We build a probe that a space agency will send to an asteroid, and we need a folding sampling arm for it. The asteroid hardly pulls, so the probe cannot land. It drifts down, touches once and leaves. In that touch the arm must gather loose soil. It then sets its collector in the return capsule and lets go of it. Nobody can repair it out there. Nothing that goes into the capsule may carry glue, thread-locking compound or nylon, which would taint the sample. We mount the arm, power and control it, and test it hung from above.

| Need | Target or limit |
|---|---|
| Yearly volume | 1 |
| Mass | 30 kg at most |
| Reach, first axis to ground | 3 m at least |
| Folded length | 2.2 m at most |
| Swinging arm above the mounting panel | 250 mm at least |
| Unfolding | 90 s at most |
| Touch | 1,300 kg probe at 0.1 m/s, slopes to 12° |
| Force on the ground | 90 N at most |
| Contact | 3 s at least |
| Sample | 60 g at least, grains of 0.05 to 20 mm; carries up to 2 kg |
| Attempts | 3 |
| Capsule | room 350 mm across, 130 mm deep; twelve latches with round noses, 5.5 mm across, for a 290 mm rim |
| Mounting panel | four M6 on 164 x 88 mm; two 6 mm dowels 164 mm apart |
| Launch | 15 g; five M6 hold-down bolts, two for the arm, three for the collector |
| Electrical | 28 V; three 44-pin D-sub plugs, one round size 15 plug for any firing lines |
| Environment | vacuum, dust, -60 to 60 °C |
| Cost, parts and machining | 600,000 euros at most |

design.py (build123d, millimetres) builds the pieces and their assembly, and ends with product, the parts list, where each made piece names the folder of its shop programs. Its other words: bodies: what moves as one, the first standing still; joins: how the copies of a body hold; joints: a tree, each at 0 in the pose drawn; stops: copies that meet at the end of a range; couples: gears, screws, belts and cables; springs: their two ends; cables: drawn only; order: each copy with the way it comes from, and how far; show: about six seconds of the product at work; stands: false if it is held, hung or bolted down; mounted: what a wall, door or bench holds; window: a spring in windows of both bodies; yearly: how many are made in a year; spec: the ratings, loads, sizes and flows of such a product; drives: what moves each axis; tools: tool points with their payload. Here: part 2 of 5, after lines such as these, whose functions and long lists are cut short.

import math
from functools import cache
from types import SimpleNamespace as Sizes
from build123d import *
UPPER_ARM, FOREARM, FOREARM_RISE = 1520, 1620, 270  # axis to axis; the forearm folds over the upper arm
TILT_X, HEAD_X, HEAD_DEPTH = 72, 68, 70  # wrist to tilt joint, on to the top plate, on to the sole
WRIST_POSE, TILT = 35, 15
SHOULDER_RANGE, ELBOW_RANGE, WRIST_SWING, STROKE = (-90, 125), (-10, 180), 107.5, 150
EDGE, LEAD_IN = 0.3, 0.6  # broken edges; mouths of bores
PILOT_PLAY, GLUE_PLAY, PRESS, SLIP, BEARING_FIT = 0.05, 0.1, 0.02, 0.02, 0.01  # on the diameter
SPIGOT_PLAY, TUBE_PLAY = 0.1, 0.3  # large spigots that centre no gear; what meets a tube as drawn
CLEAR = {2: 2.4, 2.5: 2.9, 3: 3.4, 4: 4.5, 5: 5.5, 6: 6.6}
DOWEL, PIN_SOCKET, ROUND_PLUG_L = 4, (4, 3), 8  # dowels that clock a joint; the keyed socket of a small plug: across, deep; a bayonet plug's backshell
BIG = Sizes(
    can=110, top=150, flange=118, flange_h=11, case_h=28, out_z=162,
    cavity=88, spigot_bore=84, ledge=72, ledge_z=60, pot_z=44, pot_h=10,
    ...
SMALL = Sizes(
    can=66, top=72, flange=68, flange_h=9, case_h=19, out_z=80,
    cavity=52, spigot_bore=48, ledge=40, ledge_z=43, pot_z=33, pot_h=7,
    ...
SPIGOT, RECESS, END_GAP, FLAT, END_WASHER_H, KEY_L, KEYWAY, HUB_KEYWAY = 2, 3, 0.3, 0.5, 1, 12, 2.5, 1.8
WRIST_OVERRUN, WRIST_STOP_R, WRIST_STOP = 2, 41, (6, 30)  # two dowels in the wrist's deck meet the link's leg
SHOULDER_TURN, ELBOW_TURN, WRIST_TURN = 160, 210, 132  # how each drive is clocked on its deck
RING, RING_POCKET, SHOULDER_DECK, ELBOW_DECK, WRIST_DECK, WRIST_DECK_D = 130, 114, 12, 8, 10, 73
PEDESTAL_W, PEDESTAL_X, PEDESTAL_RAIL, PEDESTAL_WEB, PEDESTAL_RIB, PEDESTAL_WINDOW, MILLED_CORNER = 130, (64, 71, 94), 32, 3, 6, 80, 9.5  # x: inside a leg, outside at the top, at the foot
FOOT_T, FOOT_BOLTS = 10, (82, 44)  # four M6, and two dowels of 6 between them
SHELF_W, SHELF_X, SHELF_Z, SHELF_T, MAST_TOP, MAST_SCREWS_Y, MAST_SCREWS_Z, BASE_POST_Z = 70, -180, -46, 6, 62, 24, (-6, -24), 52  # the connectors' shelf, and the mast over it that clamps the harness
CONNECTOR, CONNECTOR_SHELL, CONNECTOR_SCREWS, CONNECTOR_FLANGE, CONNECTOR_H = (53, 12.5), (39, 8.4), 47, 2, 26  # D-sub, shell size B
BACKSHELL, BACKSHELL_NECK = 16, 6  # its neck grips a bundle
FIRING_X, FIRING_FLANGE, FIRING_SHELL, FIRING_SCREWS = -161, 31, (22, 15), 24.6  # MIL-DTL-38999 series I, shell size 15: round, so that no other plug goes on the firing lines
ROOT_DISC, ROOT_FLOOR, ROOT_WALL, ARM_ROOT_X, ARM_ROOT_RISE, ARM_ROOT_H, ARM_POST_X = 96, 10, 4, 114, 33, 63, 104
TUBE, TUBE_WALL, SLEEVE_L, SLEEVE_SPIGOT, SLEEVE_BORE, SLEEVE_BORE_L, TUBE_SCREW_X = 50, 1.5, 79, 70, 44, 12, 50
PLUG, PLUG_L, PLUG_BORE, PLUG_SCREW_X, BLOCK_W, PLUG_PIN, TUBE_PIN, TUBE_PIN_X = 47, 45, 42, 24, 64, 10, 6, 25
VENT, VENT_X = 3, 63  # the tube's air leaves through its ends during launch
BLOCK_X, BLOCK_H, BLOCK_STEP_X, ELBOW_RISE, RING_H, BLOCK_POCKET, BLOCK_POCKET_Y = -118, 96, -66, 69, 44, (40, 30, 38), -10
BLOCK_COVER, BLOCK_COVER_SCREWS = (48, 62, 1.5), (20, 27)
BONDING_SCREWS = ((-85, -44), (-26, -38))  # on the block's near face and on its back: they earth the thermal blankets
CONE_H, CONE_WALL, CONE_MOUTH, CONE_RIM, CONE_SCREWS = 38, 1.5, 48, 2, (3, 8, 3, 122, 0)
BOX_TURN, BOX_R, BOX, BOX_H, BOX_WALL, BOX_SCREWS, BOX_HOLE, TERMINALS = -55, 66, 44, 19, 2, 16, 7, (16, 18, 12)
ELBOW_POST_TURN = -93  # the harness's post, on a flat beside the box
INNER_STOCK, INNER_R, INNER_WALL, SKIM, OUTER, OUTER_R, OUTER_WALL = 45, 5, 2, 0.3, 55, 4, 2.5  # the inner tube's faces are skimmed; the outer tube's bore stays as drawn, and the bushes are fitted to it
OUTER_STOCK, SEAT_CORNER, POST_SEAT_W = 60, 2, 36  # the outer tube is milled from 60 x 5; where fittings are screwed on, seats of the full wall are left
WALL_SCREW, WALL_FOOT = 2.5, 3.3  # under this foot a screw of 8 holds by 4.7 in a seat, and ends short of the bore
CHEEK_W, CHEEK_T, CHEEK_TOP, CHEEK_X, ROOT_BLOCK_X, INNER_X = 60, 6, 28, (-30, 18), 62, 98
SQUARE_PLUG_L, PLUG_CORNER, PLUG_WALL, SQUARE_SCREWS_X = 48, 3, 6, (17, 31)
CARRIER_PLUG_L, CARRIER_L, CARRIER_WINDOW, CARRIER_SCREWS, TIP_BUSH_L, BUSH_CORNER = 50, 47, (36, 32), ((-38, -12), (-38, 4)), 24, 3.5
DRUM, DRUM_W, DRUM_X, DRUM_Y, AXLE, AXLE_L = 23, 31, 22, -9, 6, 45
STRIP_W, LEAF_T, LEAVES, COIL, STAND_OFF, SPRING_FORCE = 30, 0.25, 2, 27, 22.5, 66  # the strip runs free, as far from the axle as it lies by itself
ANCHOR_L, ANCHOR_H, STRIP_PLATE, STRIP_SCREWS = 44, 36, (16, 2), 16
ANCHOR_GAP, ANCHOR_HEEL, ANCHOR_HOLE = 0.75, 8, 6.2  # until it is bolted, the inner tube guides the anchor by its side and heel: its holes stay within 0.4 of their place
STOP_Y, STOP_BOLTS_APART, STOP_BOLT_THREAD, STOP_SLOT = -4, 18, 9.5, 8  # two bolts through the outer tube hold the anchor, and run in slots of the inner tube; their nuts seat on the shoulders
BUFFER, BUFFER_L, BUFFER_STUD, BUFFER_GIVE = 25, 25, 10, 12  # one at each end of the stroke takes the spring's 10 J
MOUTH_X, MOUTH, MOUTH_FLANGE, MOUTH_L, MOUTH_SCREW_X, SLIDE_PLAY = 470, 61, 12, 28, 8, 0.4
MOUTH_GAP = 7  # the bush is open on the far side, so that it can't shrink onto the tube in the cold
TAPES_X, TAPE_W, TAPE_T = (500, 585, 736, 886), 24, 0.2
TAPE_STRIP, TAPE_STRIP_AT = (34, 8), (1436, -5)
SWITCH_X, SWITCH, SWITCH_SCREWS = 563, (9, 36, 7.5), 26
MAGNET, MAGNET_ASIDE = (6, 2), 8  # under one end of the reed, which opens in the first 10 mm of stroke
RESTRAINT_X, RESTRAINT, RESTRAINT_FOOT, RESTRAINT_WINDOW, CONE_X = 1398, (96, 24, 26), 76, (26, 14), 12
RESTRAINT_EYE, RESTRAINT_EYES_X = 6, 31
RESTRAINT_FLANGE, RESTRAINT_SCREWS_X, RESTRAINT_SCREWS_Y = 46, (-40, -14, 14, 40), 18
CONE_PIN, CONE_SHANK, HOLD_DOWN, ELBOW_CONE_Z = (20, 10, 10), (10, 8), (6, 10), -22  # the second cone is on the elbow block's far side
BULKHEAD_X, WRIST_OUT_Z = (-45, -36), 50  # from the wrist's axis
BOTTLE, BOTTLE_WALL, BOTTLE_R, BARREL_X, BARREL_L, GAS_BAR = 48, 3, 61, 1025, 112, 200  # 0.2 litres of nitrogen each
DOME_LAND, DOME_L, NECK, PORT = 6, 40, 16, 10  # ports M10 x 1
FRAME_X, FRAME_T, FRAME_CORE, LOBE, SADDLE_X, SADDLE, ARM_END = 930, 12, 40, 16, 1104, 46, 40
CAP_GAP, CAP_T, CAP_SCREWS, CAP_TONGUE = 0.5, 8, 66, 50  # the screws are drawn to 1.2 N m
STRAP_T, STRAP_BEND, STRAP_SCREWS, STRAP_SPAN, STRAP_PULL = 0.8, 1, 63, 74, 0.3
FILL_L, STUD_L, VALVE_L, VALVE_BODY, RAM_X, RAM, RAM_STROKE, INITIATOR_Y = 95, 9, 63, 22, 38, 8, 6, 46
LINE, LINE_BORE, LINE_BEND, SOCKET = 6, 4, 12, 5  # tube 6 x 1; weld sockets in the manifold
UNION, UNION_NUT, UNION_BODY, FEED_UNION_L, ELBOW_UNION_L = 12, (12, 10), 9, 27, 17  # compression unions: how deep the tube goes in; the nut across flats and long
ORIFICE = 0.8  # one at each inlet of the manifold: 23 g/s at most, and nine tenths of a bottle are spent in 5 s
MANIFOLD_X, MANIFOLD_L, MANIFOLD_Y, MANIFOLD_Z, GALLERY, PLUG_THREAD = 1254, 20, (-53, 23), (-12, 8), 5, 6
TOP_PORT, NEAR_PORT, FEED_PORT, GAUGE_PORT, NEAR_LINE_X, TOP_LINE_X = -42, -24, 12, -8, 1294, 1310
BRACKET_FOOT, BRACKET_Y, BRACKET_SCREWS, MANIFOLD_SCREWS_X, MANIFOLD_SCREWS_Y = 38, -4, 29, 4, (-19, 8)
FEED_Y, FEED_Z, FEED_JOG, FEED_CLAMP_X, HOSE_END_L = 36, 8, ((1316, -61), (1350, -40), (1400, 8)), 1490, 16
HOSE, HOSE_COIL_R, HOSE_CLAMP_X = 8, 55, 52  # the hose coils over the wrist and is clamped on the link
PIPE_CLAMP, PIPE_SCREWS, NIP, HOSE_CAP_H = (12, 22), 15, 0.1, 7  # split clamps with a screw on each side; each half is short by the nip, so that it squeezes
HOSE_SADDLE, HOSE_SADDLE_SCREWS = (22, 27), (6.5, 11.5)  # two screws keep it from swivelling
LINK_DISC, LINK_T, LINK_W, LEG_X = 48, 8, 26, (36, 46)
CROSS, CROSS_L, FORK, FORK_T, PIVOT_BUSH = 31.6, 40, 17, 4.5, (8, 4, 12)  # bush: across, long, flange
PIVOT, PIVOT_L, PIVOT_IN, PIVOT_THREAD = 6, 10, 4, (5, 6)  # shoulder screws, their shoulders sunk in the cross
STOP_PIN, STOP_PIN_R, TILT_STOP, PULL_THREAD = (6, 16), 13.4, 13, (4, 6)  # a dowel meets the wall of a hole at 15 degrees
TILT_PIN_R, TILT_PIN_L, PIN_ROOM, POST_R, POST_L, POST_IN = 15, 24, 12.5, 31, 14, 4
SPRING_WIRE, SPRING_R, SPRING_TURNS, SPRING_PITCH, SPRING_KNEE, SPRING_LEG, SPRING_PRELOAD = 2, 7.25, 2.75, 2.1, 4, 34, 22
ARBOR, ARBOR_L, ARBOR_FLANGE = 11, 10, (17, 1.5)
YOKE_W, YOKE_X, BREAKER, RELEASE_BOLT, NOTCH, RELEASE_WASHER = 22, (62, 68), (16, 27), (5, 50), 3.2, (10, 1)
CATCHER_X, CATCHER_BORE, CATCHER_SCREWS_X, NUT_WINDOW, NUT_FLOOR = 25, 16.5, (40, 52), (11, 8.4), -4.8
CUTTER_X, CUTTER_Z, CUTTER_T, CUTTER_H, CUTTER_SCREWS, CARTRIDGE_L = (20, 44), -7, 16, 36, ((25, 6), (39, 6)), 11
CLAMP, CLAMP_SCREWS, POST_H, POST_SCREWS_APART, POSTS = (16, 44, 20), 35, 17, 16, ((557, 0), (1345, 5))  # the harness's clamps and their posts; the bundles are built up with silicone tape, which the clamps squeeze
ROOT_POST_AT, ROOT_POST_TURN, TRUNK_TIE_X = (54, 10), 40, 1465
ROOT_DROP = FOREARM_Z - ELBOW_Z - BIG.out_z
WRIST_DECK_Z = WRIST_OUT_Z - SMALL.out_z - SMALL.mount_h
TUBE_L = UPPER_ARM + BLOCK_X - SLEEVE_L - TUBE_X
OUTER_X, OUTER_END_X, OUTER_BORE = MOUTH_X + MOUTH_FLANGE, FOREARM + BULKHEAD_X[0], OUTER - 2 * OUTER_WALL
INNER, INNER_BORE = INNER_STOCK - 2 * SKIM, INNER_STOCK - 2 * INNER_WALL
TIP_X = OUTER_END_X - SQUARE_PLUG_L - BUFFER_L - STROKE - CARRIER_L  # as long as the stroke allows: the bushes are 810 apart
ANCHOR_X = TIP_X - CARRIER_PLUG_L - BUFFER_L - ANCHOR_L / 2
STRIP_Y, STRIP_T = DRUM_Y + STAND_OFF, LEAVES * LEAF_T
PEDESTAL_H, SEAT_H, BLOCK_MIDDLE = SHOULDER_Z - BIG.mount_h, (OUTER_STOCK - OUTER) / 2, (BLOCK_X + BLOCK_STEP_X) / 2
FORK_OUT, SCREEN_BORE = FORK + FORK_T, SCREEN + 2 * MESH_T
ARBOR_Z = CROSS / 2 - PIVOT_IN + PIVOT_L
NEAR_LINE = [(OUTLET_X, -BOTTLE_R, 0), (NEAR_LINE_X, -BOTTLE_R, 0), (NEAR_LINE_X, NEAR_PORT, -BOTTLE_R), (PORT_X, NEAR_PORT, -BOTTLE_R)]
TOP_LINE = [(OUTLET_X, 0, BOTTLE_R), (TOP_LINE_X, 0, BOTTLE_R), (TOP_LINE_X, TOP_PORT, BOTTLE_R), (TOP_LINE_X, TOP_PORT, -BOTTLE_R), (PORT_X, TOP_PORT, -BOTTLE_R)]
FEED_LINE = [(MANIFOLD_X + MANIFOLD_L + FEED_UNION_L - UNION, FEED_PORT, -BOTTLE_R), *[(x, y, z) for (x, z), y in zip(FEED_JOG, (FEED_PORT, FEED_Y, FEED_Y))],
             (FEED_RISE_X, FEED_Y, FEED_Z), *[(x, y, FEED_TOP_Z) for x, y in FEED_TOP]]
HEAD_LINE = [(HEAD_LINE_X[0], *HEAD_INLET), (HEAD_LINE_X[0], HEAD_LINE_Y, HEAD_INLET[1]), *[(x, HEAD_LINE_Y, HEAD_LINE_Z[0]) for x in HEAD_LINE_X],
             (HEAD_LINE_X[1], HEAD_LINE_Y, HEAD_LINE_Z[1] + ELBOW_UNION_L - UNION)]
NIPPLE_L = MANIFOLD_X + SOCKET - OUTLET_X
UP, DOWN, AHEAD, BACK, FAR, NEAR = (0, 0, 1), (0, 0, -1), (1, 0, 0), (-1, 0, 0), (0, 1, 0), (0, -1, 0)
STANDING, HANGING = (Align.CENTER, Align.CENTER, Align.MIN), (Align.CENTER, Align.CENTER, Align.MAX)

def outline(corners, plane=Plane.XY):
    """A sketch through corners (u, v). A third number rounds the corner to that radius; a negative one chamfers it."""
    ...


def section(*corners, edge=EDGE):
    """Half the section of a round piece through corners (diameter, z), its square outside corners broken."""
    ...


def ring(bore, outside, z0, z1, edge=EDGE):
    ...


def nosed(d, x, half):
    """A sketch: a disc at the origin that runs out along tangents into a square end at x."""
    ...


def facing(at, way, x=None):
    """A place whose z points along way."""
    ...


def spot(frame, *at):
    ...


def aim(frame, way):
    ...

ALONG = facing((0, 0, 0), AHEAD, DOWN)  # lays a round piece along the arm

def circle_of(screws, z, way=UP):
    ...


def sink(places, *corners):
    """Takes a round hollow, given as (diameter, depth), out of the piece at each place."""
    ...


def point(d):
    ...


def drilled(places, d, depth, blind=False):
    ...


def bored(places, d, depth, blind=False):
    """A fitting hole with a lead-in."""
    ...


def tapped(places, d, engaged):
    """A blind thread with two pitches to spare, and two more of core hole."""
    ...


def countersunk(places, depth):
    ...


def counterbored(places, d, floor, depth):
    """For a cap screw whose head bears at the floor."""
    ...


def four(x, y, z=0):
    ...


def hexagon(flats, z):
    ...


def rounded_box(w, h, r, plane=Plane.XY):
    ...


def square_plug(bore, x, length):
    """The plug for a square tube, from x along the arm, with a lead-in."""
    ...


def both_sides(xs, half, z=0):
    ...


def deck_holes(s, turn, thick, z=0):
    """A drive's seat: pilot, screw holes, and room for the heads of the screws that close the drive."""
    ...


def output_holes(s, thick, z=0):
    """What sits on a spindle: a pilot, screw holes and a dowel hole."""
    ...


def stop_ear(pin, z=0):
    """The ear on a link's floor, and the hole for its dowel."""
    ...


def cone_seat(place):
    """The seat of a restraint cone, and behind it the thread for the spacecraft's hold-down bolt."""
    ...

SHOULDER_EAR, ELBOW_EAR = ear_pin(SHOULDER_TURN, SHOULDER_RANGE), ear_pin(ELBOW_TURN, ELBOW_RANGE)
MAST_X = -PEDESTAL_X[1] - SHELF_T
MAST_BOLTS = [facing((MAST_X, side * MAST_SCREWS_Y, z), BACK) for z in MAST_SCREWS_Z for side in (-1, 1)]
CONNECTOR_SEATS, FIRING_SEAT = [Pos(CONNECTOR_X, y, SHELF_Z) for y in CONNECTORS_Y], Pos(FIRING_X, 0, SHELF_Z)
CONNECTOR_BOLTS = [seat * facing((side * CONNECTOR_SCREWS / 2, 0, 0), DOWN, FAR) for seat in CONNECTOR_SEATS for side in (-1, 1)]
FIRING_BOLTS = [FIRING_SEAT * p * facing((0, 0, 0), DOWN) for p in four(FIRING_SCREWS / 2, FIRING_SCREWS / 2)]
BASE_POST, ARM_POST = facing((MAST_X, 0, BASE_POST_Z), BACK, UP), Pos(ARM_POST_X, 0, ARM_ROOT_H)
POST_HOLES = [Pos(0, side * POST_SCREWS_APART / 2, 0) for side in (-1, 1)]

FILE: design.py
def make_shoulder_bracket():
    (inside, top, toe), foot = PEDESTAL_X, FOOT_T - PEDESTAL_H
    leg = [(top, 0), (top, -PEDESTAL_RAIL), (toe, foot), (toe, -PEDESTAL_H), (inside, -PEDESTAL_H), (inside, -SHOULDER_DECK, MILLED_CORNER)]
    with BuildPart() as bracket:
        extrude(outline(leg + [(-x, *rest) for x, *rest in leg[::-1]], Plane.XZ), PEDESTAL_W / 2, both=True)
        for way in (AHEAD, BACK):  # each leg is a web between two ribs
            web = Plane(Vector(way) * (inside + PEDESTAL_WEB) + (0, 0, (foot - PEDESTAL_RAIL) / 2), FAR, way)
            extrude(rounded_box(PEDESTAL_W - 2 * PEDESTAL_RIB, -foot - PEDESTAL_RAIL, MILLED_CORNER, web), toe, dir=way, mode=Mode.SUBTRACT)
            drilled([web.location], PEDESTAL_WINDOW, PEDESTAL_WEB)
        deck_holes(BIG, SHOULDER_TURN, SHOULDER_DECK)
        drilled(four(*FOOT_BOLTS, foot), CLEAR[6], FOOT_T)
        bored([facing((side * FOOT_BOLTS[0], 0, -PEDESTAL_H), DOWN) for side in (-1, 1)], 6, FOOT_T)
        tapped([p * Pos(0, 0, -SHELF_T) for p in MAST_BOLTS[:2]], 4, 12 - SHELF_T)
        drilled([p * Pos(0, 0, -SHELF_T) for p in MAST_BOLTS[2:]], 4, top - inside)
    return bracket.part


def make_connector_bracket():
    back, top = MAST_X + SHELF_T, SHELF_Z + SHELF_T
    with BuildPart() as bracket:
        extrude(outline([(SHELF_X, SHELF_Z), (back, SHELF_Z), (back, MAST_TOP), (MAST_X, MAST_TOP), (MAST_X, top, MILLED_CORNER), (SHELF_X, top)], Plane.XZ), SHELF_W / 2, both=True)
        for seat in CONNECTOR_SEATS:
            extrude(seat * rounded_box(CONNECTOR_SHELL[0] + 2, BACKSHELL + 1, 3.5), SHELF_T, dir=UP, mode=Mode.SUBTRACT)
        drilled([FIRING_SEAT * Pos(0, 0, SHELF_T)], FIRING_SHELL[0] + 1, SHELF_T)
        drilled(CONNECTOR_BOLTS + FIRING_BOLTS, 3, SHELF_T)
        drilled(MAST_BOLTS, CLEAR[4], SHELF_T)
        drilled([BASE_POST * p for p in POST_HOLES], WALL_SCREW, SHELF_T)
    return bracket.part


def socket_holes(x, way, z, top):
    """The socket for a tube end, the threads of two screws whose tips pin it, and from above the hole of the dowel that clocks it."""
    bored([facing((x, 0, z), (way, 0, 0))], PLUG, PLUG_L + 1)
    drilled(both_sides([x - way * PLUG_SCREW_X], BLOCK_W / 2, z), 5, BLOCK_W / 2)
    drilled([Pos(x - way * PLUG_SCREW_X, 0, top)], DOWEL - PRESS, top - z)


def make_upper_arm_root():
    start, half = ARM_ROOT_X - PLUG_L, BLOCK_W / 2
    with BuildPart() as root:
        extrude(nosed(ROOT_DISC, start, half), ARM_ROOT_H, dir=UP)
        extrude(outline([(start, -half), (ARM_ROOT_X, -half, 3), (ARM_ROOT_X, half, 3), (start, half)]), ARM_ROOT_H, dir=UP)
        stop_ear(SHOULDER_EAR)
        drilled([Pos(0, 0, ARM_ROOT_H)], ROOT_DISC - 2 * ROOT_WALL, ARM_ROOT_H - ROOT_FLOOR)
        output_holes(BIG, ROOT_FLOOR)
        socket_holes(ARM_ROOT_X, 1, ARM_ROOT_RISE, ARM_ROOT_H)
        tapped([ARM_POST * p for p in POST_HOLES], WALL_SCREW, 8 - WALL_FOOT)
    return root.part


def tube_screws(x):
    return [Rot(90 * k, 0, 0) * facing((x, 0, TUBE / 2), UP) for k in range(4)]


def make_tube_end():
    plug, spigot, end = PLUG - GLUE_PLAY, TUBE - 2 * TUBE_WALL - TUBE_PLAY, SLEEVE_L + SLEEVE_SPIGOT
    with BuildPart() as sleeve:
        revolve(section((PLUG_BORE, -PLUG_L), (plug, -PLUG_L, -LEAD_IN), (plug, 0), (TUBE, 0), (TUBE, SLEEVE_L), (spigot, SLEEVE_L), (spigot, end, -LEAD_IN), (SLEEVE_BORE, end),
                        (SLEEVE_BORE, end - SLEEVE_BORE_L), (PLUG_BORE, end - SLEEVE_BORE_L)), Axis.Z)
        drilled(both_sides([0], PLUG / 2, -PLUG_SCREW_X), 5.2, PLUG / 4)
        for d, x in ((4, SLEEVE_L + TUBE_SCREW_X), (VENT, VENT_X)):
            drilled([Rot(0, 0, 90 * k) * facing((TUBE / 2, 0, x), AHEAD) for k in range(4)], d, TUBE / 4)
        drilled([facing((TUBE / 2, 0, -PLUG_SCREW_X), AHEAD)], DOWEL + SLIP, TUBE / 4)
        drilled([facing((TUBE / 2, 0, SLEEVE_L + TUBE_PIN_X), AHEAD)], DOWEL - PRESS, TUBE / 4)
    return sleeve.part


def make_upper_arm_tube():
    with BuildPart() as tube:
        with BuildSketch(Plane.YZ):
            Circle(TUBE / 2)
            Circle(TUBE / 2 - TUBE_WALL, mode=Mode.SUBTRACT)
        extrude(amount=TUBE_L)
        drilled(tube_screws(TUBE_SCREW_X) + tube_screws(TUBE_L - TUBE_SCREW_X), CLEAR[4], TUBE / 4)
        drilled([Pos(x, 0, TUBE / 2) for x in (TUBE_PIN_X, TUBE_L - TUBE_PIN_X)], DOWEL + SLIP, TUBE / 4)
    return tube.part


BOX_SEAT = Rot(0, 0, BOX_TURN) * facing((BOX_R, 0, -RING_H / 2), AHEAD, FAR)
BOX_BOLTS = [Pos(side * BOX_SCREWS, side * BOX_SCREWS, 0) for side in (-1, 1)]
ELBOW_POST = Rot(0, 0, ELBOW_POST_TURN) * facing((BOX_R, 0, -RING_H / 2), AHEAD, UP)
ELBOW_CONE = facing((BLOCK_MIDDLE, BLOCK_W / 2, ELBOW_CONE_Z), FAR)
COVER_SEAT = Pos(BLOCK_MIDDLE, 0, 0)
BONDING_BOLTS = [facing((BONDING_SCREWS[0][0], -BLOCK_W / 2, BONDING_SCREWS[0][1]), NEAR), facing((BLOCK_X, *BONDING_SCREWS[1]), BACK)]


def make_elbow_fitting():
    half, long, wide, deep = BLOCK_W / 2, *BLOCK_POCKET
    between = BOX_R * math.tan(math.radians(BOX_TURN - ELBOW_POST_TURN) / 2)
    pads = [Vector(x, y).rotate(Axis.Z, turn) for turn, corners in ((ELBOW_POST_TURN, ((RING / 4, -BOX), (BOX_R, -BOX / 2), (BOX_R, between))), (BOX_TURN, ((BOX_R, BOX / 2), (RING / 4, BOX)))) for x, y in corners]
    with BuildPart() as fitting:
        block = outline([(BLOCK_X, -half, 3), (BLOCK_STEP_X, -half), (BLOCK_STEP_X, half), (BLOCK_X, half, 3)])
        with BuildSketch() as plan:
            add([block, nosed(RING, BLOCK_STEP_X, half)])
            add(outline([(p.X, p.Y) for p in pads]))  # flats for the harness's post and the terminal box
            fillet([v for v in plan.vertices() if abs(v.X - BLOCK_STEP_X) < EDGE or (Vector(v).length < RING / 2 + EDGE and min((Vector(v) - p).length for p in pads[1::2]) < BOX / 4)], 10)
        extrude(amount=-RING_H)
        extrude(block, BLOCK_H, dir=DOWN)
        drilled([facing((0, 0, -RING_H), DOWN)], RING_POCKET, RING_H - ELBOW_DECK)
        extrude(rounded_box(long, wide, 8, Plane((BLOCK_MIDDLE, BLOCK_POCKET_Y, 0))), deep, dir=DOWN, mode=Mode.SUBTRACT)
        deck_holes(BIG, ELBOW_TURN, ELBOW_DECK)
        socket_holes(BLOCK_X, -1, -ELBOW_RISE, -deep)
        cone_seat(ELBOW_CONE)
        tapped(circle_of(CONE_SCREWS, -RING_H, DOWN), 3, CONE_SCREWS[1] - CONE_RIM)
        tapped([BOX_SEAT * p for p in BOX_BOLTS], 3, 25 - BOX_H)
        tapped([ELBOW_POST * p for p in POST_HOLES], WALL_SCREW, 8 - WALL_FOOT)
        tapped([COVER_SEAT * p for p in four(*BLOCK_COVER_SCREWS)], 3, 6 - BLOCK_COVER[2])
        tapped(BONDING_BOLTS, 3, 6)
    return fitting.part


def make_block_cover():
    thick = BLOCK_COVER[2]
    with BuildPart() as cover:
        extrude(rounded_box(*BLOCK_COVER[:2], 3), thick)
        drilled(four(*BLOCK_COVER_SCREWS, thick), CLEAR[3], thick)
    return cover.part


def make_motor_cover():
    top = RING_POCKET - 2 * CONE_WALL
    with BuildPart() as cover:
        revolve(section((RING, 0), (RING, -CONE_RIM), (RING_POCKET, -CONE_RIM), (RING_POCKET, -CONE_H / 2), (CONE_MOUTH + 8, -CONE_H), (CONE_MOUTH, -CONE_H), (CONE_MOUTH, CONE_WALL - CONE_H),
                        (CONE_MOUTH + 7, CONE_WALL - CONE_H), (top, 1 - CONE_H / 2), (top, 0)), Axis.Z)
        drilled(circle_of(CONE_SCREWS, 0), CLEAR[3], CONE_RIM)
    return cover.part


BOX_WAYS = [facing((x, side * BOX / 2, BOX_HOLE), (0, side, 0)) for x, side in ((-4.5, 1), (4.5, -1), (-4.5, -1))]  # to the potentiometer, the motor and the harness


def make_terminal_box():
    a, b = BOX / 2 - BOX_WALL, BOX_SCREWS - 4.5
    with BuildPart() as box:
        extrude(rounded_box(BOX, BOX, 3), BOX_H)
        extrude(outline([(-b, -a, 3.5), (a, -a, 3.5), (a, b, 3.5), (b, b, 4), (b, a, 3.5), (-a, a, 3.5), (-a, -b, 3.5), (-b, -b, 4)]), BOX_H - BOX_WALL, dir=UP, mode=Mode.SUBTRACT)
        drilled([p * Pos(0, 0, BOX_H) for p in BOX_BOLTS], CLEAR[3], BOX_H)
        drilled(BOX_WAYS, BOX_HOLE, BOX_WALL)
    return box.part


# ================================================================ forearm
def plug_pocket(bore, x):
    extrude(rounded_box(SQUARE_PLUG_L - 2 * PLUG_WALL, bore - 2 * PLUG_WALL, 8, Plane((x, 0, 0))), bore, both=True, mode=Mode.SUBTRACT)


ROOT_POST = Pos(ROOT_POST_AT[0], -CHEEK_W / 2, ROOT_POST_AT[1]) * Rot(0, -ROOT_POST_TURN, 0) * facing((0, 0, 0), NEAR, AHEAD)


def make_forearm_root():
    half, floor, bore = CHEEK_W / 2, ROOT_FLOOR - ROOT_DROP, INNER_BORE
    with BuildPart() as root:
        extrude(Pos(0, 0, -ROOT_DROP) * nosed(ROOT_DISC, ROOT_BLOCK_X, half), ROOT_FLOOR, dir=UP)
        stop_ear(ELBOW_EAR, -ROOT_DROP)
        extrude(outline([(CHEEK_X[0], -ROOT_DROP), (INNER_X, -ROOT_DROP), (INNER_X, CHEEK_TOP), (CHEEK_X[1], CHEEK_TOP, 10), (CHEEK_X[0], floor + 4)], Plane.XZ), half, both=True)
        extrude(outline([(CHEEK_X[0], CHEEK_T - half), (INNER_X - ROOT_FLOOR, CHEEK_T - half, 10), (INNER_X - ROOT_FLOOR, half - CHEEK_T, 10), (CHEEK_X[0], half - CHEEK_T)], Plane.XY.offset(floor)), OUTER, dir=UP, mode=Mode.SUBTRACT)
        square_plug(bore, INNER_X, SQUARE_PLUG_L)
        plug_pocket(bore, INNER_X + SQUARE_PLUG_L / 2)
        output_holes(BIG, ROOT_FLOOR, -ROOT_DROP)
        drilled(both_sides([INNER_X + x for x in SQUARE_SCREWS_X], bore / 2), 4, bore / 2)
        drilled([ROOT_POST * p for p in POST_HOLES], WALL_SCREW, CHEEK_T)
    return root.part


def square_tube(size, r, wall, x0, x1):
    extrude(rounded_box(size, size, r, Plane.YZ.offset(x0)), x1 - x0, dir=AHEAD)
    extrude(rounded_box(size - 2 * wall, size - 2 * wall, r - wall, Plane.YZ.offset(x0)), x1 - x0, dir=AHEAD, mode=Mode.SUBTRACT)


def on_face(size, x, way, across=0):
    """A place on one face of the forearm, its x along the arm."""
    return facing(Vector(way) * (size / 2) + (x, 0, 0), way, AHEAD) * Pos(0, across, 0)


SWITCH_FACES, MOUTH_FACES = (NEAR, DOWN), (NEAR, UP, DOWN)
STOP_BOLTS_X = [ANCHOR_X + side * STOP_BOLTS_APART / 2 for side in (-1, 1)]
STOP_SLOT_X = (STOP_BOLTS_X[0] - STROKE - BUFFER_GIVE - PIVOT / 2, STOP_BOLTS_X[1] + BUFFER_GIVE + PIVOT / 2)
STRIP_BOLTS = [facing((0, STRIP_Y, side * STRIP_SCREWS / 2), FAR) for side in (-1, 1)]
CARRIER_BOLTS = [facing((x, y, side * INNER / 2), (0, 0, side)) for side in (-1, 1) for x, y in CARRIER_SCREWS]
SWITCH_SEATS = [on_face(OUTER, SWITCH_X, way) * Rot(0, 0, turn) for way, turn in zip(SWITCH_FACES, (0, 180))]
SWITCH_SOCKET = facing((0, SWITCH[1] / 2, SWITCH[2] / 2), FAR)
SWITCH_BOLTS = [seat * Pos(0, side * SWITCH_SCREWS / 2, 0) for seat in SWITCH_SEATS for side in (-1, 1)]
POST_SEATS = [on_face(OUTER_STOCK, x, UP, y) for x, y in POSTS]
POST_BOLTS = [seat * p for seat in POST_SEATS for p in POST_HOLES]
RESTRAINT_HOLES = [Pos(x, side * RESTRAINT_SCREWS_Y, 0) for x in RESTRAINT_SCREWS_X for side in (-1, 1)]
RESTRAINT_SEAT, BRACKET_SEAT = on_face(OUTER_STOCK, RESTRAINT_X, DOWN), on_face(OUTER_STOCK, MANIFOLD_X + MANIFOLD_L / 2, DOWN, -BRACKET_Y)
SEAT_BOLTS = [RESTRAINT_SEAT * p for p in RESTRAINT_HOLES] + [BRACKET_SEAT * p for p in four(BRACKET_SCREWS / 2, BRACKET_SCREWS / 2)]
FEED_CLAMP = on_face(OUTER_STOCK, FEED_CLAMP_X, FAR, -FEED_Z)
PIPE_HOLES = [Pos(0, side * PIPE_SCREWS / 2, 0) for side in (-1, 1)]
SEATS = [(RESTRAINT_SEAT, RESTRAINT[0], RESTRAINT_FLANGE), (BRACKET_SEAT, BRACKET_FOOT, BRACKET_FOOT), (FEED_CLAMP, *PIPE_CLAMP), *[(seat, CLAMP[0], POST_SEAT_W) for seat in POST_SEATS]]
WRIST_PLUG_BOLTS = both_sides([OUTER_END_X - x for x in SQUARE_SCREWS_X], OUTER / 2)


def make_inner_tube():
    with BuildPart() as tube:
        square_tube(INNER_STOCK, INNER_R, INNER_WALL, INNER_X, TIP_X)
        Box(2 * FOREARM, INNER, INNER, mode=Mode.INTERSECT)  # the running faces
        extrude(rounded_box(STOP_SLOT_X[1] - STOP_SLOT_X[0], STOP_SLOT, STOP_SLOT / 2, Plane((sum(STOP_SLOT_X) / 2, STOP_Y, 0))), INNER, both=True, mode=Mode.SUBTRACT)
        drilled(both_sides([INNER_X + x for x in SQUARE_SCREWS_X], INNER / 2) + [Pos(TIP_X, 0, 0) * p for p in CARRIER_BOLTS], CLEAR[4], INNER_WALL)
        drilled([on_face(INNER, TIP_X - TIP_BUSH_L / 2, way) for way in (UP, DOWN)], CLEAR[3], INNER_WALL)
        drilled([on_face(INNER, SWITCH_X, way, MAGNET_ASIDE) for way in SWITCH_FACES], MAGNET[0] + GLUE_PLAY, INNER_WALL)
    return tube.part


def make_outer_tube():
    with BuildPart() as tube:
        square_tube(OUTER, OUTER_R, OUTER_WALL, OUTER_X, OUTER_END_X)
        for seat, long, wide in SEATS:
            extrude(seat * rounded_box(long, wide, SEAT_CORNER), SEAT_H, dir=aim(seat, DOWN))
        drilled([on_face(OUTER, OUTER_X + MOUTH_SCREW_X, way) for way in MOUTH_FACES] + SWITCH_BOLTS, WALL_SCREW, OUTER_WALL)
        drilled(POST_BOLTS + [FEED_CLAMP * p for p in PIPE_HOLES], WALL_SCREW, SEAT_H + OUTER_WALL)
        drilled(SEAT_BOLTS, 3, SEAT_H + OUTER_WALL)
        drilled(WRIST_PLUG_BOLTS, CLEAR[4], OUTER_WALL)
        drilled([Pos(x, STOP_Y, OUTER / 2) for x in STOP_BOLTS_X], PIVOT + SLIP, OUTER)
    return tube.part


def make_mouth_bush():
    outside, bore = OUTER_BORE - TUBE_PLAY, INNER + SLIDE_PLAY
    with BuildPart() as bush:
        extrude(rounded_box(MOUTH, MOUTH, OUTER_R, Plane.YZ), MOUTH_FLANGE, dir=AHEAD)
        extrude(rounded_box(outside, outside, OUTER_R - 1, Plane.YZ), MOUTH_L, dir=AHEAD)
        extrude(rounded_box(bore, bore, BUSH_CORNER, Plane.YZ), MOUTH_L, dir=AHEAD, mode=Mode.SUBTRACT)
        Box(MOUTH_L, MOUTH, MOUTH_GAP, align=(Align.MIN, Align.MIN, Align.CENTER), mode=Mode.SUBTRACT)
        drilled([on_face(outside, MOUTH_FLANGE + MOUTH_SCREW_X, way) for way in MOUTH_FACES], CLEAR[WALL_SCREW], (outside - bore) / 2)
    return bush.part


def make_tip_bush():
    outside, bore = OUTER_BORE - SLIDE_PLAY, INNER + TUBE_PLAY
    with BuildPart() as bush:
        extrude(rounded_box(outside, outside, OUTER_R - 1, Plane.YZ), TIP_BUSH_L, dir=BACK)
        extrude(rounded_box(bore, bore, BUSH_CORNER, Plane.YZ), TIP_BUSH_L, dir=BACK, mode=Mode.SUBTRACT)
        countersunk([on_face(outside, -TIP_BUSH_L / 2, way) for way in (UP, DOWN)], (outside - bore) / 2)
    return bush.part


def make_spring_carrier():
    plug, half = INNER_BORE - TUBE_PLAY, INNER / 2
    with BuildPart() as carrier:
        square_plug(INNER_BORE, 0, -CARRIER_PLUG_L)
        extrude(outline([(0, -half), (CARRIER_L, -half, -3), (CARRIER_L, half, -3), (0, half)], Plane.XZ), plug / 2, both=True)
        extrude(Pos(DRUM_X, 0, 0) * rounded_box(*CARRIER_WINDOW, 6, Plane.XZ), half, both=True, mode=Mode.SUBTRACT)
        with Locations((DRUM_X, STRIP_Y - STRIP_T - 2, 0)):  # the strip's way back into the tube
            Box(DRUM_X + CARRIER_PLUG_L, half, CARRIER_WINDOW[1], align=(Align.MAX, Align.MIN, Align.CENTER), mode=Mode.SUBTRACT)
        tapped([on_face(plug, -TIP_BUSH_L / 2, way) for way in (UP, DOWN)], 3, 7.5)
        tapped([p * Pos(0, 0, plug / 2 - half) for p in CARRIER_BOLTS], 4, 6.5)
        tapped([facing((-CARRIER_PLUG_L, STOP_Y, 0), BACK)], 6, BUFFER_STUD)
        bored([Pos(DRUM_X, DRUM_Y, half)], AXLE - PRESS, INNER)
    return carrier.part


def make_spring_drum():
    with BuildPart() as drum:
        revolve(ring(AXLE + 0.1, DRUM, -DRUM_W / 2, DRUM_W / 2, edge=LEAD_IN), Axis.Z)
    return drum.part


def make_slide_spring():
    front, anchor, t = COIL / 2, ANCHOR_X - TIP_X - DRUM_X, STRIP_T
    end = anchor - STRIP_PLATE[0] / 2
    with BuildPart() as spring:  # the coil on its drum, and the strip that bows away from it and runs back to the anchor
        extrude(outline([(front, -t), (front, STAND_OFF, STAND_OFF), (end, STAND_OFF), (end, STAND_OFF - t), (front - t, STAND_OFF - t, STAND_OFF - t), (front - t, -t)]), STRIP_W / 2, both=True)
        revolve(ring(DRUM, COIL - t / 2, -STRIP_W / 2, STRIP_W / 2, edge=0), Axis.Z)
        drilled([Pos(anchor, -DRUM_Y, 0) * p for p in STRIP_BOLTS], CLEAR[3], t)
    return spring.part


def make_spring_anchor():
    side, face, end = INNER_BORE / 2 - ANCHOR_GAP, STRIP_Y - STRIP_T, ANCHOR_L / 2
    with BuildPart() as anchor:  # it goes into the tube heel first, on two chamfers
        extrude(outline([(-end, -side, -2), (end, -side, 1), (end, face, 2), (ANCHOR_HEEL - end, face, 5.5), (ANCHOR_HEEL - end, side, 1), (-end, side, -2)]), ANCHOR_H / 2, both=True)
        sink([Pos(x - ANCHOR_X, STOP_Y, ANCHOR_H / 2) for x in STOP_BOLTS_X], (ANCHOR_HOLE + 2 * LEAD_IN, 0), (ANCHOR_HOLE, LEAD_IN), (ANCHOR_HOLE, ANCHOR_H), (0, ANCHOR_H))
        tapped([p * Pos(0, 0, -STRIP_T) for p in STRIP_BOLTS], 3, 8 - STRIP_PLATE[1])
    return anchor.part


def make_strip_plate():
    long, thick = STRIP_PLATE
    with BuildPart() as plate:
        extrude(rounded_box(long, STRIP_W, 2), thick)
        drilled([Pos(0, side * STRIP_SCREWS / 2, thick) for side in (-1, 1)], CLEAR[3], thick)
    return plate.part


def make_buffer_plate():
    with BuildPart() as plate:
        revolve(section((0, -BUFFER_STUD), (6, -BUFFER_STUD), (6, 0), (BUFFER - LEAD_IN, 0), (BUFFER - LEAD_IN, 2, 0), (0, 2)), Axis.Z)
    return plate.part


def make_buffer():
    with BuildPart() as rubber:
        revolve(section((0, 2), (BUFFER, 2, 0), (BUFFER, BUFFER_L, 2), (0, BUFFER_L)), Axis.Z)
    return rubber.part


def make_switch():
    with BuildPart() as switch:
        extrude(rounded_box(*SWITCH[:2], 2), SWITCH[2])
        drilled([Pos(0, side * SWITCH_SCREWS / 2, SWITCH[2]) for side in (-1, 1)], CLEAR[WALL_SCREW], SWITCH[2])
        drilled([SWITCH_SOCKET], *PIN_SOCKET)
    return switch.part


def make_tape_band():
    with BuildPart() as band:
        extrude(rounded_box(OUTER + 2 * TAPE_T, OUTER + 2 * TAPE_T, OUTER_R + TAPE_T, Plane.YZ), TAPE_W, dir=AHEAD)
        extrude(rounded_box(OUTER, OUTER, OUTER_R, Plane.YZ), TAPE_W, dir=AHEAD, mode=Mode.SUBTRACT)
    return band.part


def make_tape_strip():
    with BuildPart() as strip:
        Box(*TAPE_STRIP, TAPE_T, align=STANDING)
    return strip.part

def make_restraint_fitting():
    long, wide, high = RESTRAINT
    with BuildPart() as fitting:
        Box(long, RESTRAINT_FLANGE, WALL_FOOT, align=STANDING)
        extrude(outline([(-long / 2, WALL_FOOT), (long / 2, WALL_FOOT), (RESTRAINT_FOOT / 2, high), (-RESTRAINT_FOOT / 2, high)], Plane.XZ), wide / 2, both=True)
        extrude(Pos(-CONE_X + 2, 0, high / 2) * rounded_box(*RESTRAINT_WINDOW, 6, Plane.XZ), wide, both=True, mode=Mode.SUBTRACT)
        drilled([facing((side * RESTRAINT_EYES_X, wide / 2, high / 2), FAR) for side in (-1, 1)], RESTRAINT_EYE, wide)
        drilled([p * Pos(0, 0, WALL_FOOT) for p in RESTRAINT_HOLES], CLEAR[3], WALL_FOOT)
        cone_seat(Pos(CONE_X, 0, high))
    return fitting.part


def make_restraint_cone():
    (base, tip, high), (shank, long) = CONE_PIN, CONE_SHANK
    with BuildPart() as cone:
        revolve(section((0, -long), (shank + 2 * PRESS, -long), (shank + 2 * PRESS, 0), (base, 0), (base, 2), (tip, high, 1), (0, high)), Axis.Z)
        Hole(CLEAR[HOLD_DOWN[0]] / 2)
    return cone.part


WRIST_STOP_TURN = WRIST_SWING + WRIST_OVERRUN + math.degrees(math.asin((LINK_W + WRIST_STOP[0]) / 2 / WRIST_STOP_R))
WRIST_STOPS = [Rot(0, 0, side * WRIST_STOP_TURN) * Pos(WRIST_STOP_R, 0, WRIST_DECK_Z) for side in (-1, 1)]
END_BUFFER = facing((BULKHEAD_X[0] - SQUARE_PLUG_L, 0, 0), BACK)


def make_wrist_fitting():
    under, r = WRIST_DECK_Z - WRIST_DECK, WRIST_DECK_D / 2
    with BuildPart() as fitting:
        extrude(outline([(BULKHEAD_X[0], -r, 6), (r, -r, r), (r, r, r), (BULKHEAD_X[0], r, 6)], Plane.XY.offset(under)), WRIST_DECK, dir=UP)
        extrude(outline([(BULKHEAD_X[0], under), (BULKHEAD_X[1], under), (BULKHEAD_X[1], OUTER / 2), (BULKHEAD_X[0], OUTER / 2)], Plane.XZ), OUTER / 2, both=True)
        square_plug(OUTER_BORE, BULKHEAD_X[0], -SQUARE_PLUG_L)
        plug_pocket(OUTER_BORE, BULKHEAD_X[0] - SQUARE_PLUG_L / 2)
        deck_holes(SMALL, WRIST_TURN, WRIST_DECK, WRIST_DECK_Z)
        bored([p * facing((0, 0, -WRIST_DECK), DOWN) for p in WRIST_STOPS], WRIST_STOP[0] - PRESS, WRIST_DECK)
        drilled(both_sides([BULKHEAD_X[0] - x for x in SQUARE_SCREWS_X], OUTER_BORE / 2), 4, OUTER_BORE / 2)
        drilled([END_BUFFER], 6, PLUG_WALL)
    return fitting.part


# ================================================================ gas
def make_bottle_barrel():
    with BuildPart() as barrel:  # square ends, for butt welds through the whole wall
        revolve(ring(BOTTLE - 2 * BOTTLE_WALL, BOTTLE, 0, BARREL_L, edge=0), Axis.Z)
    return barrel.part


def make_bottle_dome():
    r, bore = BOTTLE / 2, BOTTLE - 2 * BOTTLE_WALL
    with BuildPart() as dome:
        revolve(section((0, 0), (BOTTLE, 0, 0), (BOTTLE, DOME_LAND + r, r), (0, DOME_LAND + r)), Axis.Z)
        revolve(ring(0, NECK, DOME_LAND, DOME_L), Axis.Z)
        revolve(section((0, 0), (bore, 0), (bore, DOME_LAND + bore / 2, bore / 2), (0, DOME_LAND + bore / 2), edge=0), Axis.Z, mode=Mode.SUBTRACT)
        Hole(PORT / 2)
    return dome.part


BOTTLE_WAYS = (UP, NEAR, DOWN)
CAP_BOLTS = [facing((FRAME_T / 2, ARM_END, side * CAP_SCREWS / 2), FAR) for side in (-1, 1)]
STRAP_BOLTS = [on_face(2 * SADDLE, FRAME_T / 2, way, side * STRAP_SCREWS / 2) for way in BOTTLE_WAYS for side in (-1, 1)]


def frame_slot():
    """The jaw that takes the forearm, and the threads for its cap."""
    half = (OUTER + TUBE_PLAY) / 2
    extrude(outline([(-OUTER / 2, -half, 3.5), (OUTER, -half), (OUTER, half), (-OUTER / 2, half, 3.5)], Plane.YZ), FRAME_T, dir=AHEAD, mode=Mode.SUBTRACT)
    tapped(CAP_BOLTS, 4, 16 - CAP_T - CAP_GAP)


def make_neck_frame():
    c, tip = FRAME_CORE, BOTTLE_R + LOBE
    with BuildPart() as frame:
        extrude(outline([(ARM_END, c, 2), (LOBE, c, 6), (LOBE, tip, LOBE), (-LOBE, tip, LOBE), (-LOBE, c, 6), (-c, c, 8), (-c, LOBE, 6), (-tip, LOBE, LOBE),
                         (-tip, -LOBE, LOBE), (-c, -LOBE, 6), (-c, -c, 8), (-LOBE, -c, 6), (-LOBE, -tip, LOBE), (LOBE, -tip, LOBE), (LOBE, -c, 6), (ARM_END, -c, 2)], Plane.YZ), FRAME_T, dir=AHEAD)
        frame_slot()
        drilled([facing(Vector(way) * BOTTLE_R, BACK) for way in BOTTLE_WAYS], PORT + 0.5, FRAME_T)
    return frame.part


def make_saddle_frame():
    with BuildPart() as frame:
        extrude(outline([(ARM_END, SADDLE, 1), (-SADDLE, SADDLE, -6), (-SADDLE, -SADDLE, -6), (ARM_END, -SADDLE, 1)], Plane.YZ), FRAME_T, dir=AHEAD)
        frame_slot()
        drilled([facing(Vector(way) * BOTTLE_R, BACK) for way in BOTTLE_WAYS], BOTTLE, FRAME_T)
        tapped(STRAP_BOLTS, 3, 6 - STRAP_T)
    return frame.part


def make_frame_cap():
    bar, end, tongue = ARM_END + CAP_GAP, ARM_END, CAP_TONGUE / 2
    with BuildPart() as cap:
        extrude(outline([(bar + CAP_T, -end, 2), (bar + CAP_T, end, 2), (bar, end), (bar, tongue - 2, 3.5), (OUTER / 2, tongue - 2, -LEAD_IN), (OUTER / 2, 2 - tongue, -LEAD_IN), (bar, 2 - tongue, 3.5), (bar, -end)], Plane.YZ), FRAME_T, dir=AHEAD)
        extrude(Pos(0, (OUTER / 2 + bar + CAP_T) / 2, 0) * rounded_box(10, CAP_TONGUE - 14, 4, Plane.YZ), FRAME_T, dir=AHEAD, mode=Mode.SUBTRACT)
        drilled([p * Pos(0, 0, CAP_GAP + CAP_T) for p in CAP_BOLTS], CLEAR[4], CAP_T)
    return cap.part


def make_bottle_strap():
    r, t, b, foot = BOTTLE / 2, STRAP_T, STRAP_BEND, STRAP_SPAN / 2
    top = BOTTLE_R - SADDLE + r - STRAP_PULL  # made short, so that it presses the bottle into the saddle
    with BuildPart() as strap:
        extrude(outline([(foot, 0), (foot, t), (r + t, t, b), (r + t, top + t, r + t), (-r - t, top + t, r + t), (-r - t, t, b), (-foot, t), (-foot, 0), (-r, 0, b + t), (-r, top, r), (r, top, r), (r, 0, b + t)], Plane.YZ), FRAME_T / 2, both=True)
        drilled([Pos(0, side * STRAP_SCREWS / 2, t) for side in (-1, 1)], CLEAR[3], t)
    return strap.part


def make_fill_valve():
    seat = BARREL_X - DOME_L - FRAME_X - FRAME_T
    with BuildPart() as valve:
        revolve(section((0, -STUD_L), (PORT, -STUD_L), (PORT, seat - 4), (NECK, seat - 4), (NECK, seat), (PORT, seat), (PORT, seat + FRAME_T + 10), (PORT - 2, seat + FRAME_T + 10), (PORT - 2, FILL_L), (0, FILL_L)), Axis.Z)
        extrude(hexagon(NECK - 2, 0), 8)
    return valve.part


def union_end(place):
    """The mouth of a compression union: its nut, and the socket for the tube."""
    extrude(place * hexagon(UNION_NUT[0], 0), UNION_NUT[1], dir=aim(place, DOWN))
    drilled([place], LINE, UNION)


def make_valve_body():
    half, barrel = VALVE_BODY / 2, facing((0, 0, RAM_X), FAR, AHEAD)
    with BuildPart() as body:
        revolve(section((0, -STUD_L), (PORT, -STUD_L), (PORT, VALVE_L), (0, VALVE_L)), Axis.Z)
        extrude(hexagon(NECK, 0), 7)
        extrude(rounded_box(VALVE_BODY, VALVE_BODY, 3, Plane.XY.offset(RAM_X)), half + 1, both=True)
        revolve(barrel * section((0, -19), (NECK - 2, -19), (NECK - 2, 0), (NECK, 0), (NECK, INITIATOR_Y - 14), (PORT, INITIATOR_Y - 14), (PORT, INITIATOR_Y), (0, INITIATOR_Y)), Axis((0, 0, RAM_X), FAR))
        extrude(barrel * hexagon(NECK, INITIATOR_Y - 14), 6, dir=FAR)  # the initiator
        drilled([barrel * Pos(0, 0, 2 * RAM)], RAM + 0.04, 3 * RAM + RAM_STROKE)
        union_end(Pos(0, 0, VALVE_L))
        drilled([Pos(0, 0, VALVE_L)], LINE_BORE, VALVE_L + STUD_L)
    return body.part


def make_valve_ram():
    with BuildPart() as ram:  # the charge drives it until its hole lines up with the passage
        with Locations(facing((0, -RAM, RAM_X), FAR)):
            Cylinder(RAM / 2, 3 * RAM, align=STANDING)
        drilled([Pos(0, RAM_STROKE, RAM_X + RAM)], LINE_BORE, 2 * RAM)
    return ram.part


MANIFOLD_ENDS = [facing((MANIFOLD_L / 2, y, 0), way) for y, way in zip(MANIFOLD_Y, (NEAR, FAR))]
MANIFOLD_BOLTS = [facing((MANIFOLD_SCREWS_X, y, MANIFOLD_Z[0]), DOWN) for y in MANIFOLD_SCREWS_Y]
GAUGE_SEAT, GAUGE_SOCKET = facing((MANIFOLD_L / 2, GAUGE_PORT, MANIFOLD_Z[0]), DOWN, BACK), facing((0, 9.5, 21), FAR)


def make_manifold():
    with BuildPart() as block:
        extrude(outline([(y, z, -1) for y, z in zip((*MANIFOLD_Y, *MANIFOLD_Y[::-1]), (MANIFOLD_Z[0], *MANIFOLD_Z, MANIFOLD_Z[1]))], Plane.YZ), MANIFOLD_L, dir=AHEAD)
        sink(MANIFOLD_ENDS, (6, 0), (6, PLUG_THREAD + 1.5), (GALLERY, PLUG_THREAD + 1.5), (GALLERY, (MANIFOLD_Y[1] - MANIFOLD_Y[0]) / 2), (0, (MANIFOLD_Y[1] - MANIFOLD_Y[0]) / 2))
        sink([GAUGE_SEAT], (6, 0), (6, PLUG_THREAD + 1.5), (GALLERY, PLUG_THREAD + 1.5), (GALLERY, -MANIFOLD_Z[0]), (0, point(GALLERY) - MANIFOLD_Z[0]))
        inlets = [facing((0, 0, 0), BACK), *[facing((MANIFOLD_L, y, 0), AHEAD) for y in (TOP_PORT, NEAR_PORT)]]
        for ports, bore in ((inlets, ORIFICE), ([facing((MANIFOLD_L, FEED_PORT, 0), AHEAD)], LINE_BORE)):
            sink(ports, (LINE + GLUE_PLAY, 0), (LINE + GLUE_PLAY, SOCKET), (bore, SOCKET), (bore, MANIFOLD_L / 2), (0, MANIFOLD_L / 2))
        drilled(MANIFOLD_BOLTS, CLEAR[3], MANIFOLD_Z[1] - MANIFOLD_Z[0])
    return block.part


def make_manifold_bracket():
    block, seat = MANIFOLD_Z[1] - MANIFOLD_Z[0], Pos(-MANIFOLD_X, 0, BOTTLE_R) * BRACKET_SEAT
    with BuildPart() as bracket:
        extrude(seat * rounded_box(BRACKET_FOOT, BRACKET_FOOT, SEAT_CORNER), WALL_FOOT, dir=DOWN)
        extrude(seat * rounded_box(MANIFOLD_L, BRACKET_FOOT, SEAT_CORNER), seat.position.Z - MANIFOLD_Z[1], dir=DOWN)
        drilled([seat * p for p in four(BRACKET_SCREWS / 2, BRACKET_SCREWS / 2, WALL_FOOT)], CLEAR[3], WALL_FOOT)
        tapped([p * Pos(0, 0, -block) for p in MANIFOLD_BOLTS], 3, 25 - block)
    return bracket.part


def make_gallery_plug():
    with BuildPart() as plug:
        revolve(section((0, -PLUG_THREAD), (6, -PLUG_THREAD), (6, 0), (11, 0), (11, 4), (0, 4)), Axis.Z)
        extrude(hexagon(3, 4), -3, mode=Mode.SUBTRACT)
    return plug.part


def make_pressure_sensor():
    with BuildPart() as sensor:
        revolve(section((0, -PLUG_THREAD), (6, -PLUG_THREAD), (6, 6), (19, 6), (19, 30, 4), (0, 30)), Axis.Z)
        extrude(hexagon(14, 0), 6)
        drilled([GAUGE_SOCKET], *PIN_SOCKET)
    return sensor.part


def gas_line(corners):
    with BuildPart() as line:
        with BuildLine() as path:
            FilletPolyline(*corners, radius=LINE_BEND)
        with BuildSketch(Plane(corners[0], z_dir=Vector(corners[1]) - corners[0])):
            Circle(LINE / 2)
            Circle(LINE_BORE / 2, mode=Mode.SUBTRACT)
        sweep(path=path.wire())
    return line.part


def make_near_line():
    return gas_line(NEAR_LINE)


def make_top_line():
    return gas_line(TOP_LINE)


def make_feed_line():
    return gas_line(FEED_LINE)


def make_head_line():
    return gas_line(HEAD_LINE)


def make_nipple():
    with BuildPart() as nipple:
        revolve(ring(LINE_BORE, LINE, 0, NIPPLE_L, edge=0), Axis.Z)
    return nipple.part


def make_hose_end():
    with BuildPart() as end:
        revolve(section((0, -UNION), (UNION_BODY, -UNION), (UNION_BODY, 2), (HOSE + 2, 2), (HOSE + 2, HOSE_END_L), (0, HOSE_END_L)), Axis.Z)
        union_end(facing((0, 0, -UNION), DOWN))
        Hole(LINE_BORE / 2)
    return end.part


def make_feed_union():
    neck = FEED_UNION_L - UNION - SOCKET
    with BuildPart() as union:
        revolve(section((0, -SOCKET), (LINE, -SOCKET), (LINE, neck), (UNION_BODY, neck), (UNION_BODY, FEED_UNION_L), (0, FEED_UNION_L)), Axis.Z)
        union_end(Pos(0, 0, FEED_UNION_L))
        Hole(LINE_BORE / 2)
    return union.part


def make_elbow_union():
    mouths = [facing(Vector(way) * ELBOW_UNION_L, way) for way in (UP, AHEAD)]
    with BuildPart() as union:
        Box(*[UNION_BODY + 1] * 3)
        for mouth in mouths:
            with Locations(mouth):
                Cylinder(UNION_BODY / 2, ELBOW_UNION_L, align=HANGING)
            union_end(mouth)
        drilled(mouths[:1], LINE_BORE, ELBOW_UNION_L + LINE_BORE / 2 + FLAT)
        drilled(mouths[1:], LINE_BORE - GLUE_PLAY, ELBOW_UNION_L)
    return union.part


LINE_STAND = FEED_Y - OUTER_STOCK / 2


def make_line_clamp(d=LINE, stand=LINE_STAND):
    with BuildPart() as half:  # two of them close round the line
        Box(*PIPE_CLAMP, stand - NIP, align=STANDING)
        drilled([facing((PIPE_CLAMP[0] / 2, 0, stand), AHEAD)], d, PIPE_CLAMP[0])
        drilled([p * Pos(0, 0, stand) for p in PIPE_HOLES], CLEAR[WALL_SCREW], stand)
    return half.part


def make_hose_clamp():
    return make_line_clamp(HOSE, HOSE_CAP_H)


HOSE_SADDLE_BOLTS = [Pos(side * HOSE_SADDLE_SCREWS[0], HOSE_SADDLE_SCREWS[1], 0) for side in (-1, 1)]


def make_hose_saddle():
    (long, wide), top = HOSE_SADDLE, HOSE - NIP
    with BuildPart() as saddle:
        with Locations((0, (wide - PIPE_CLAMP[1]) / 2, 0)):
            Box(long, wide, top, align=STANDING)
        drilled([facing((long / 2, 0, HOSE), AHEAD)], HOSE, long)
        drilled([p * Pos(0, 0, top) for p in PIPE_HOLES], WALL_SCREW, top)
        counterbored([p * Pos(0, 0, top) for p in HOSE_SADDLE_BOLTS], WALL_SCREW, top - WALL_FOOT, top)
    return saddle.part


# ================================================================ wrist link and tilt joint
HOSE_CLAMP = Pos(HOSE_CLAMP_X, 0, WRIST_OUT_Z + LINK_T) * Rot(0, 0, 90)


def make_wrist_link():
    half, top = LINK_W / 2, WRIST_OUT_Z + LINK_T
    with BuildPart() as link:
        extrude(Pos(0, 0, WRIST_OUT_Z) * nosed(LINK_DISC, LEG_X[0], half), LINK_T, dir=UP)
        extrude(outline([(LEG_X[0], -FORK_OUT), (LEG_X[1], -FORK_OUT), (LEG_X[1], top), (LEG_X[0], top)], Plane.XZ), half, both=True)
        for z in (FORK, -FORK_OUT):
            extrude(outline([(LEG_X[1], -half), (TILT_X + half, -half, half), (TILT_X + half, half, half), (LEG_X[1], half)], Plane.XY.offset(z)), FORK_T, dir=UP)
        output_holes(SMALL, LINK_T, WRIST_OUT_Z)
        drilled([Pos(TILT_X, 0, FORK_OUT)], PIVOT_BUSH[0], 2 * FORK_OUT)
        drilled([Pos(TILT_X - STOP_PIN_R, 0, FORK_OUT)], TILT_STOP, FORK_T)
        drilled([facing((TILT_X - TILT_PIN_R, 0, -FORK_OUT), DOWN)], PIN_ROOM, FORK_T)
        bored([facing((TILT_X - POST_R, 0, -FORK_OUT), DOWN)], DOWEL - PRESS, POST_IN + 1, blind=True)
        tapped([HOSE_CLAMP * p for p in HOSE_SADDLE_BOLTS], WALL_SCREW, 8 - WALL_FOOT)
    return link.part


PIVOTS = [facing(Vector(way) * (CROSS / 2), way) for way in (UP, DOWN, FAR, NEAR)]
STOP_SEATS = [facing((-STOP_PIN_R, 0, CROSS / 2), UP), facing((STOP_PIN_R, -CROSS / 2, 0), NEAR)]
STOP_PIN_IN, TILT_PIN_IN = STOP_PIN[1] - (FORK_OUT - CROSS / 2), TILT_PIN_L - (ARBOR_Z + ARBOR_L - CROSS / 2)
SPRING_SEATS = [facing((0, 0, 0), DOWN, BACK), facing((0, 0, 0), FAR, AHEAD)]  # z along the pivot, x toward the dowels


def make_tilt_cross():
    with BuildPart() as cross:
        extrude(rounded_box(CROSS_L, CROSS, 2), CROSS / 2, both=True)
        drilled(PIVOTS, PIVOT, PIVOT_IN)
        tapped([p * Pos(0, 0, -PIVOT_IN) for p in PIVOTS], *PIVOT_THREAD)
        bored(STOP_SEATS, STOP_PIN[0] - PRESS, STOP_PIN_IN + 1, blind=True)
        bored([seat * Pos(TILT_PIN_R, 0, CROSS / 2) for seat in SPRING_SEATS], DOWEL - PRESS, TILT_PIN_IN + 1, blind=True)
    return cross.part


CATCHER_BOLTS = [facing((x, FORK_OUT, 0), FAR) for x in CATCHER_SCREWS_X]
BREAKER_X = YOKE_X[0] - BREAKER[1]
BREAKER_SOCKET = Pos(BREAKER_X + BREAKER[1] / 2, 0, BREAKER[0] / 2)


def make_head_yoke():
    half = YOKE_W / 2
    with BuildPart() as yoke:
        extrude(outline([(YOKE_X[1], -half), (YOKE_X[1], half), (-half, half, half), (-half, -half, half)], Plane.XZ), FORK_OUT, both=True)
        extrude(outline([(-YOKE_W, -FORK), (YOKE_X[0], -FORK, 6), (YOKE_X[0], FORK, 6), (-YOKE_W, FORK)]), half, both=True, mode=Mode.SUBTRACT)
        drilled([facing((0, FORK_OUT, 0), FAR)], PIVOT_BUSH[0], 2 * FORK_OUT)
        drilled([facing((STOP_PIN_R, -FORK_OUT, 0), NEAR)], TILT_STOP, FORK_T)
        drilled([facing((TILT_PIN_R, FORK_OUT, 0), FAR)], PIN_ROOM, FORK_T)
        bored([facing((POST_R, FORK_OUT, 0), FAR)], DOWEL - PRESS, FORK_T)
        drilled(CATCHER_BOLTS, CLEAR[3], FORK_T)
        drilled([facing((x, -FORK_OUT, z), NEAR) for x, z in CUTTER_SCREWS], 3, FORK_T)
        drilled([facing((YOKE_X[1], 0, 0), AHEAD)], CLEAR[RELEASE_BOLT[0]], YOKE_X[1] - YOKE_X[0])
    return yoke.part


def spring_leg(side, opened=0):
    """The corners of one leg: from the coil across the middle, and on along the dowels. The cross's dowel holds the first one open."""
    start, beside, z = SPRING_R * math.sqrt(0.5), (DOWEL + SPRING_WIRE) / 2, (SPRING_WIRE + (1 + side) * SPRING_TURNS * SPRING_PITCH) / 2
    return [spot(Rot(0, 0, min(0, side * opened)), x, side * y, z) for x, y in ((start, -start), (2 * start + beside, beside), (SPRING_LEG, beside))]


def make_centring_spring(opened=0):
    with BuildPart() as spring:
        for side in (-1, 1):
            corners = spring_leg(side, opened)
            with BuildLine() as path:
                FilletPolyline(*corners, radius=SPRING_KNEE)
            with BuildSketch(Plane(corners[-1], z_dir=Vector(corners[-1]) - corners[-2])):
                Circle(SPRING_WIRE / 2)
            sweep(path=path.wire())
        revolve(ring(2 * SPRING_R - SPRING_WIRE - GLUE_PLAY, 2 * SPRING_R + SPRING_WIRE + GLUE_PLAY, -PILOT_PLAY, SPRING_TURNS * SPRING_PITCH + SPRING_WIRE + PILOT_PLAY, edge=0), Axis.Z)
    return spring.part


def make_pitch_spring():
    return make_centring_spring(TILT)


def make_spring_arbor():
    flange, thick = ARBOR_FLANGE
    with BuildPart() as arbor:
        revolve(section((0, 0), (ARBOR, 0), (ARBOR, ARBOR_L - thick), (flange, ARBOR_L - thick), (flange, ARBOR_L), (0, ARBOR_L)), Axis.Z)
        Hole((PIVOT + PILOT_PLAY) / 2)
    return arbor.part


def make_stop_pin():
    with BuildPart() as pin:
        revolve(ring(0, STOP_PIN[0], 0, STOP_PIN[1]), Axis.Z)
        drilled([Pos(0, 0, STOP_PIN[1])], *PULL_THREAD, blind=True)
    return pin.part


def make_pivot_bush():
    outside, long, flange = PIVOT_BUSH
    with BuildPart() as bush:
        revolve(section((PIVOT + 0.03, 1), (flange, 1), (flange, 0), (outside, 0), (outside, 1 - long), (PIVOT + 0.03, 1 - long)), Axis.Z)
    return bush.part


def make_bolt_breaker():
    with BuildPart() as sleeve:  # heated, it grows and breaks the bolt; its ends are titanium washers that keep the heat in
        revolve(ALONG * ring(CLEAR[RELEASE_BOLT[0]], BREAKER[0], BREAKER_X, YOKE_X[0]), Axis.X)
        drilled([BREAKER_SOCKET], *PIN_SOCKET)
    return sleeve.part
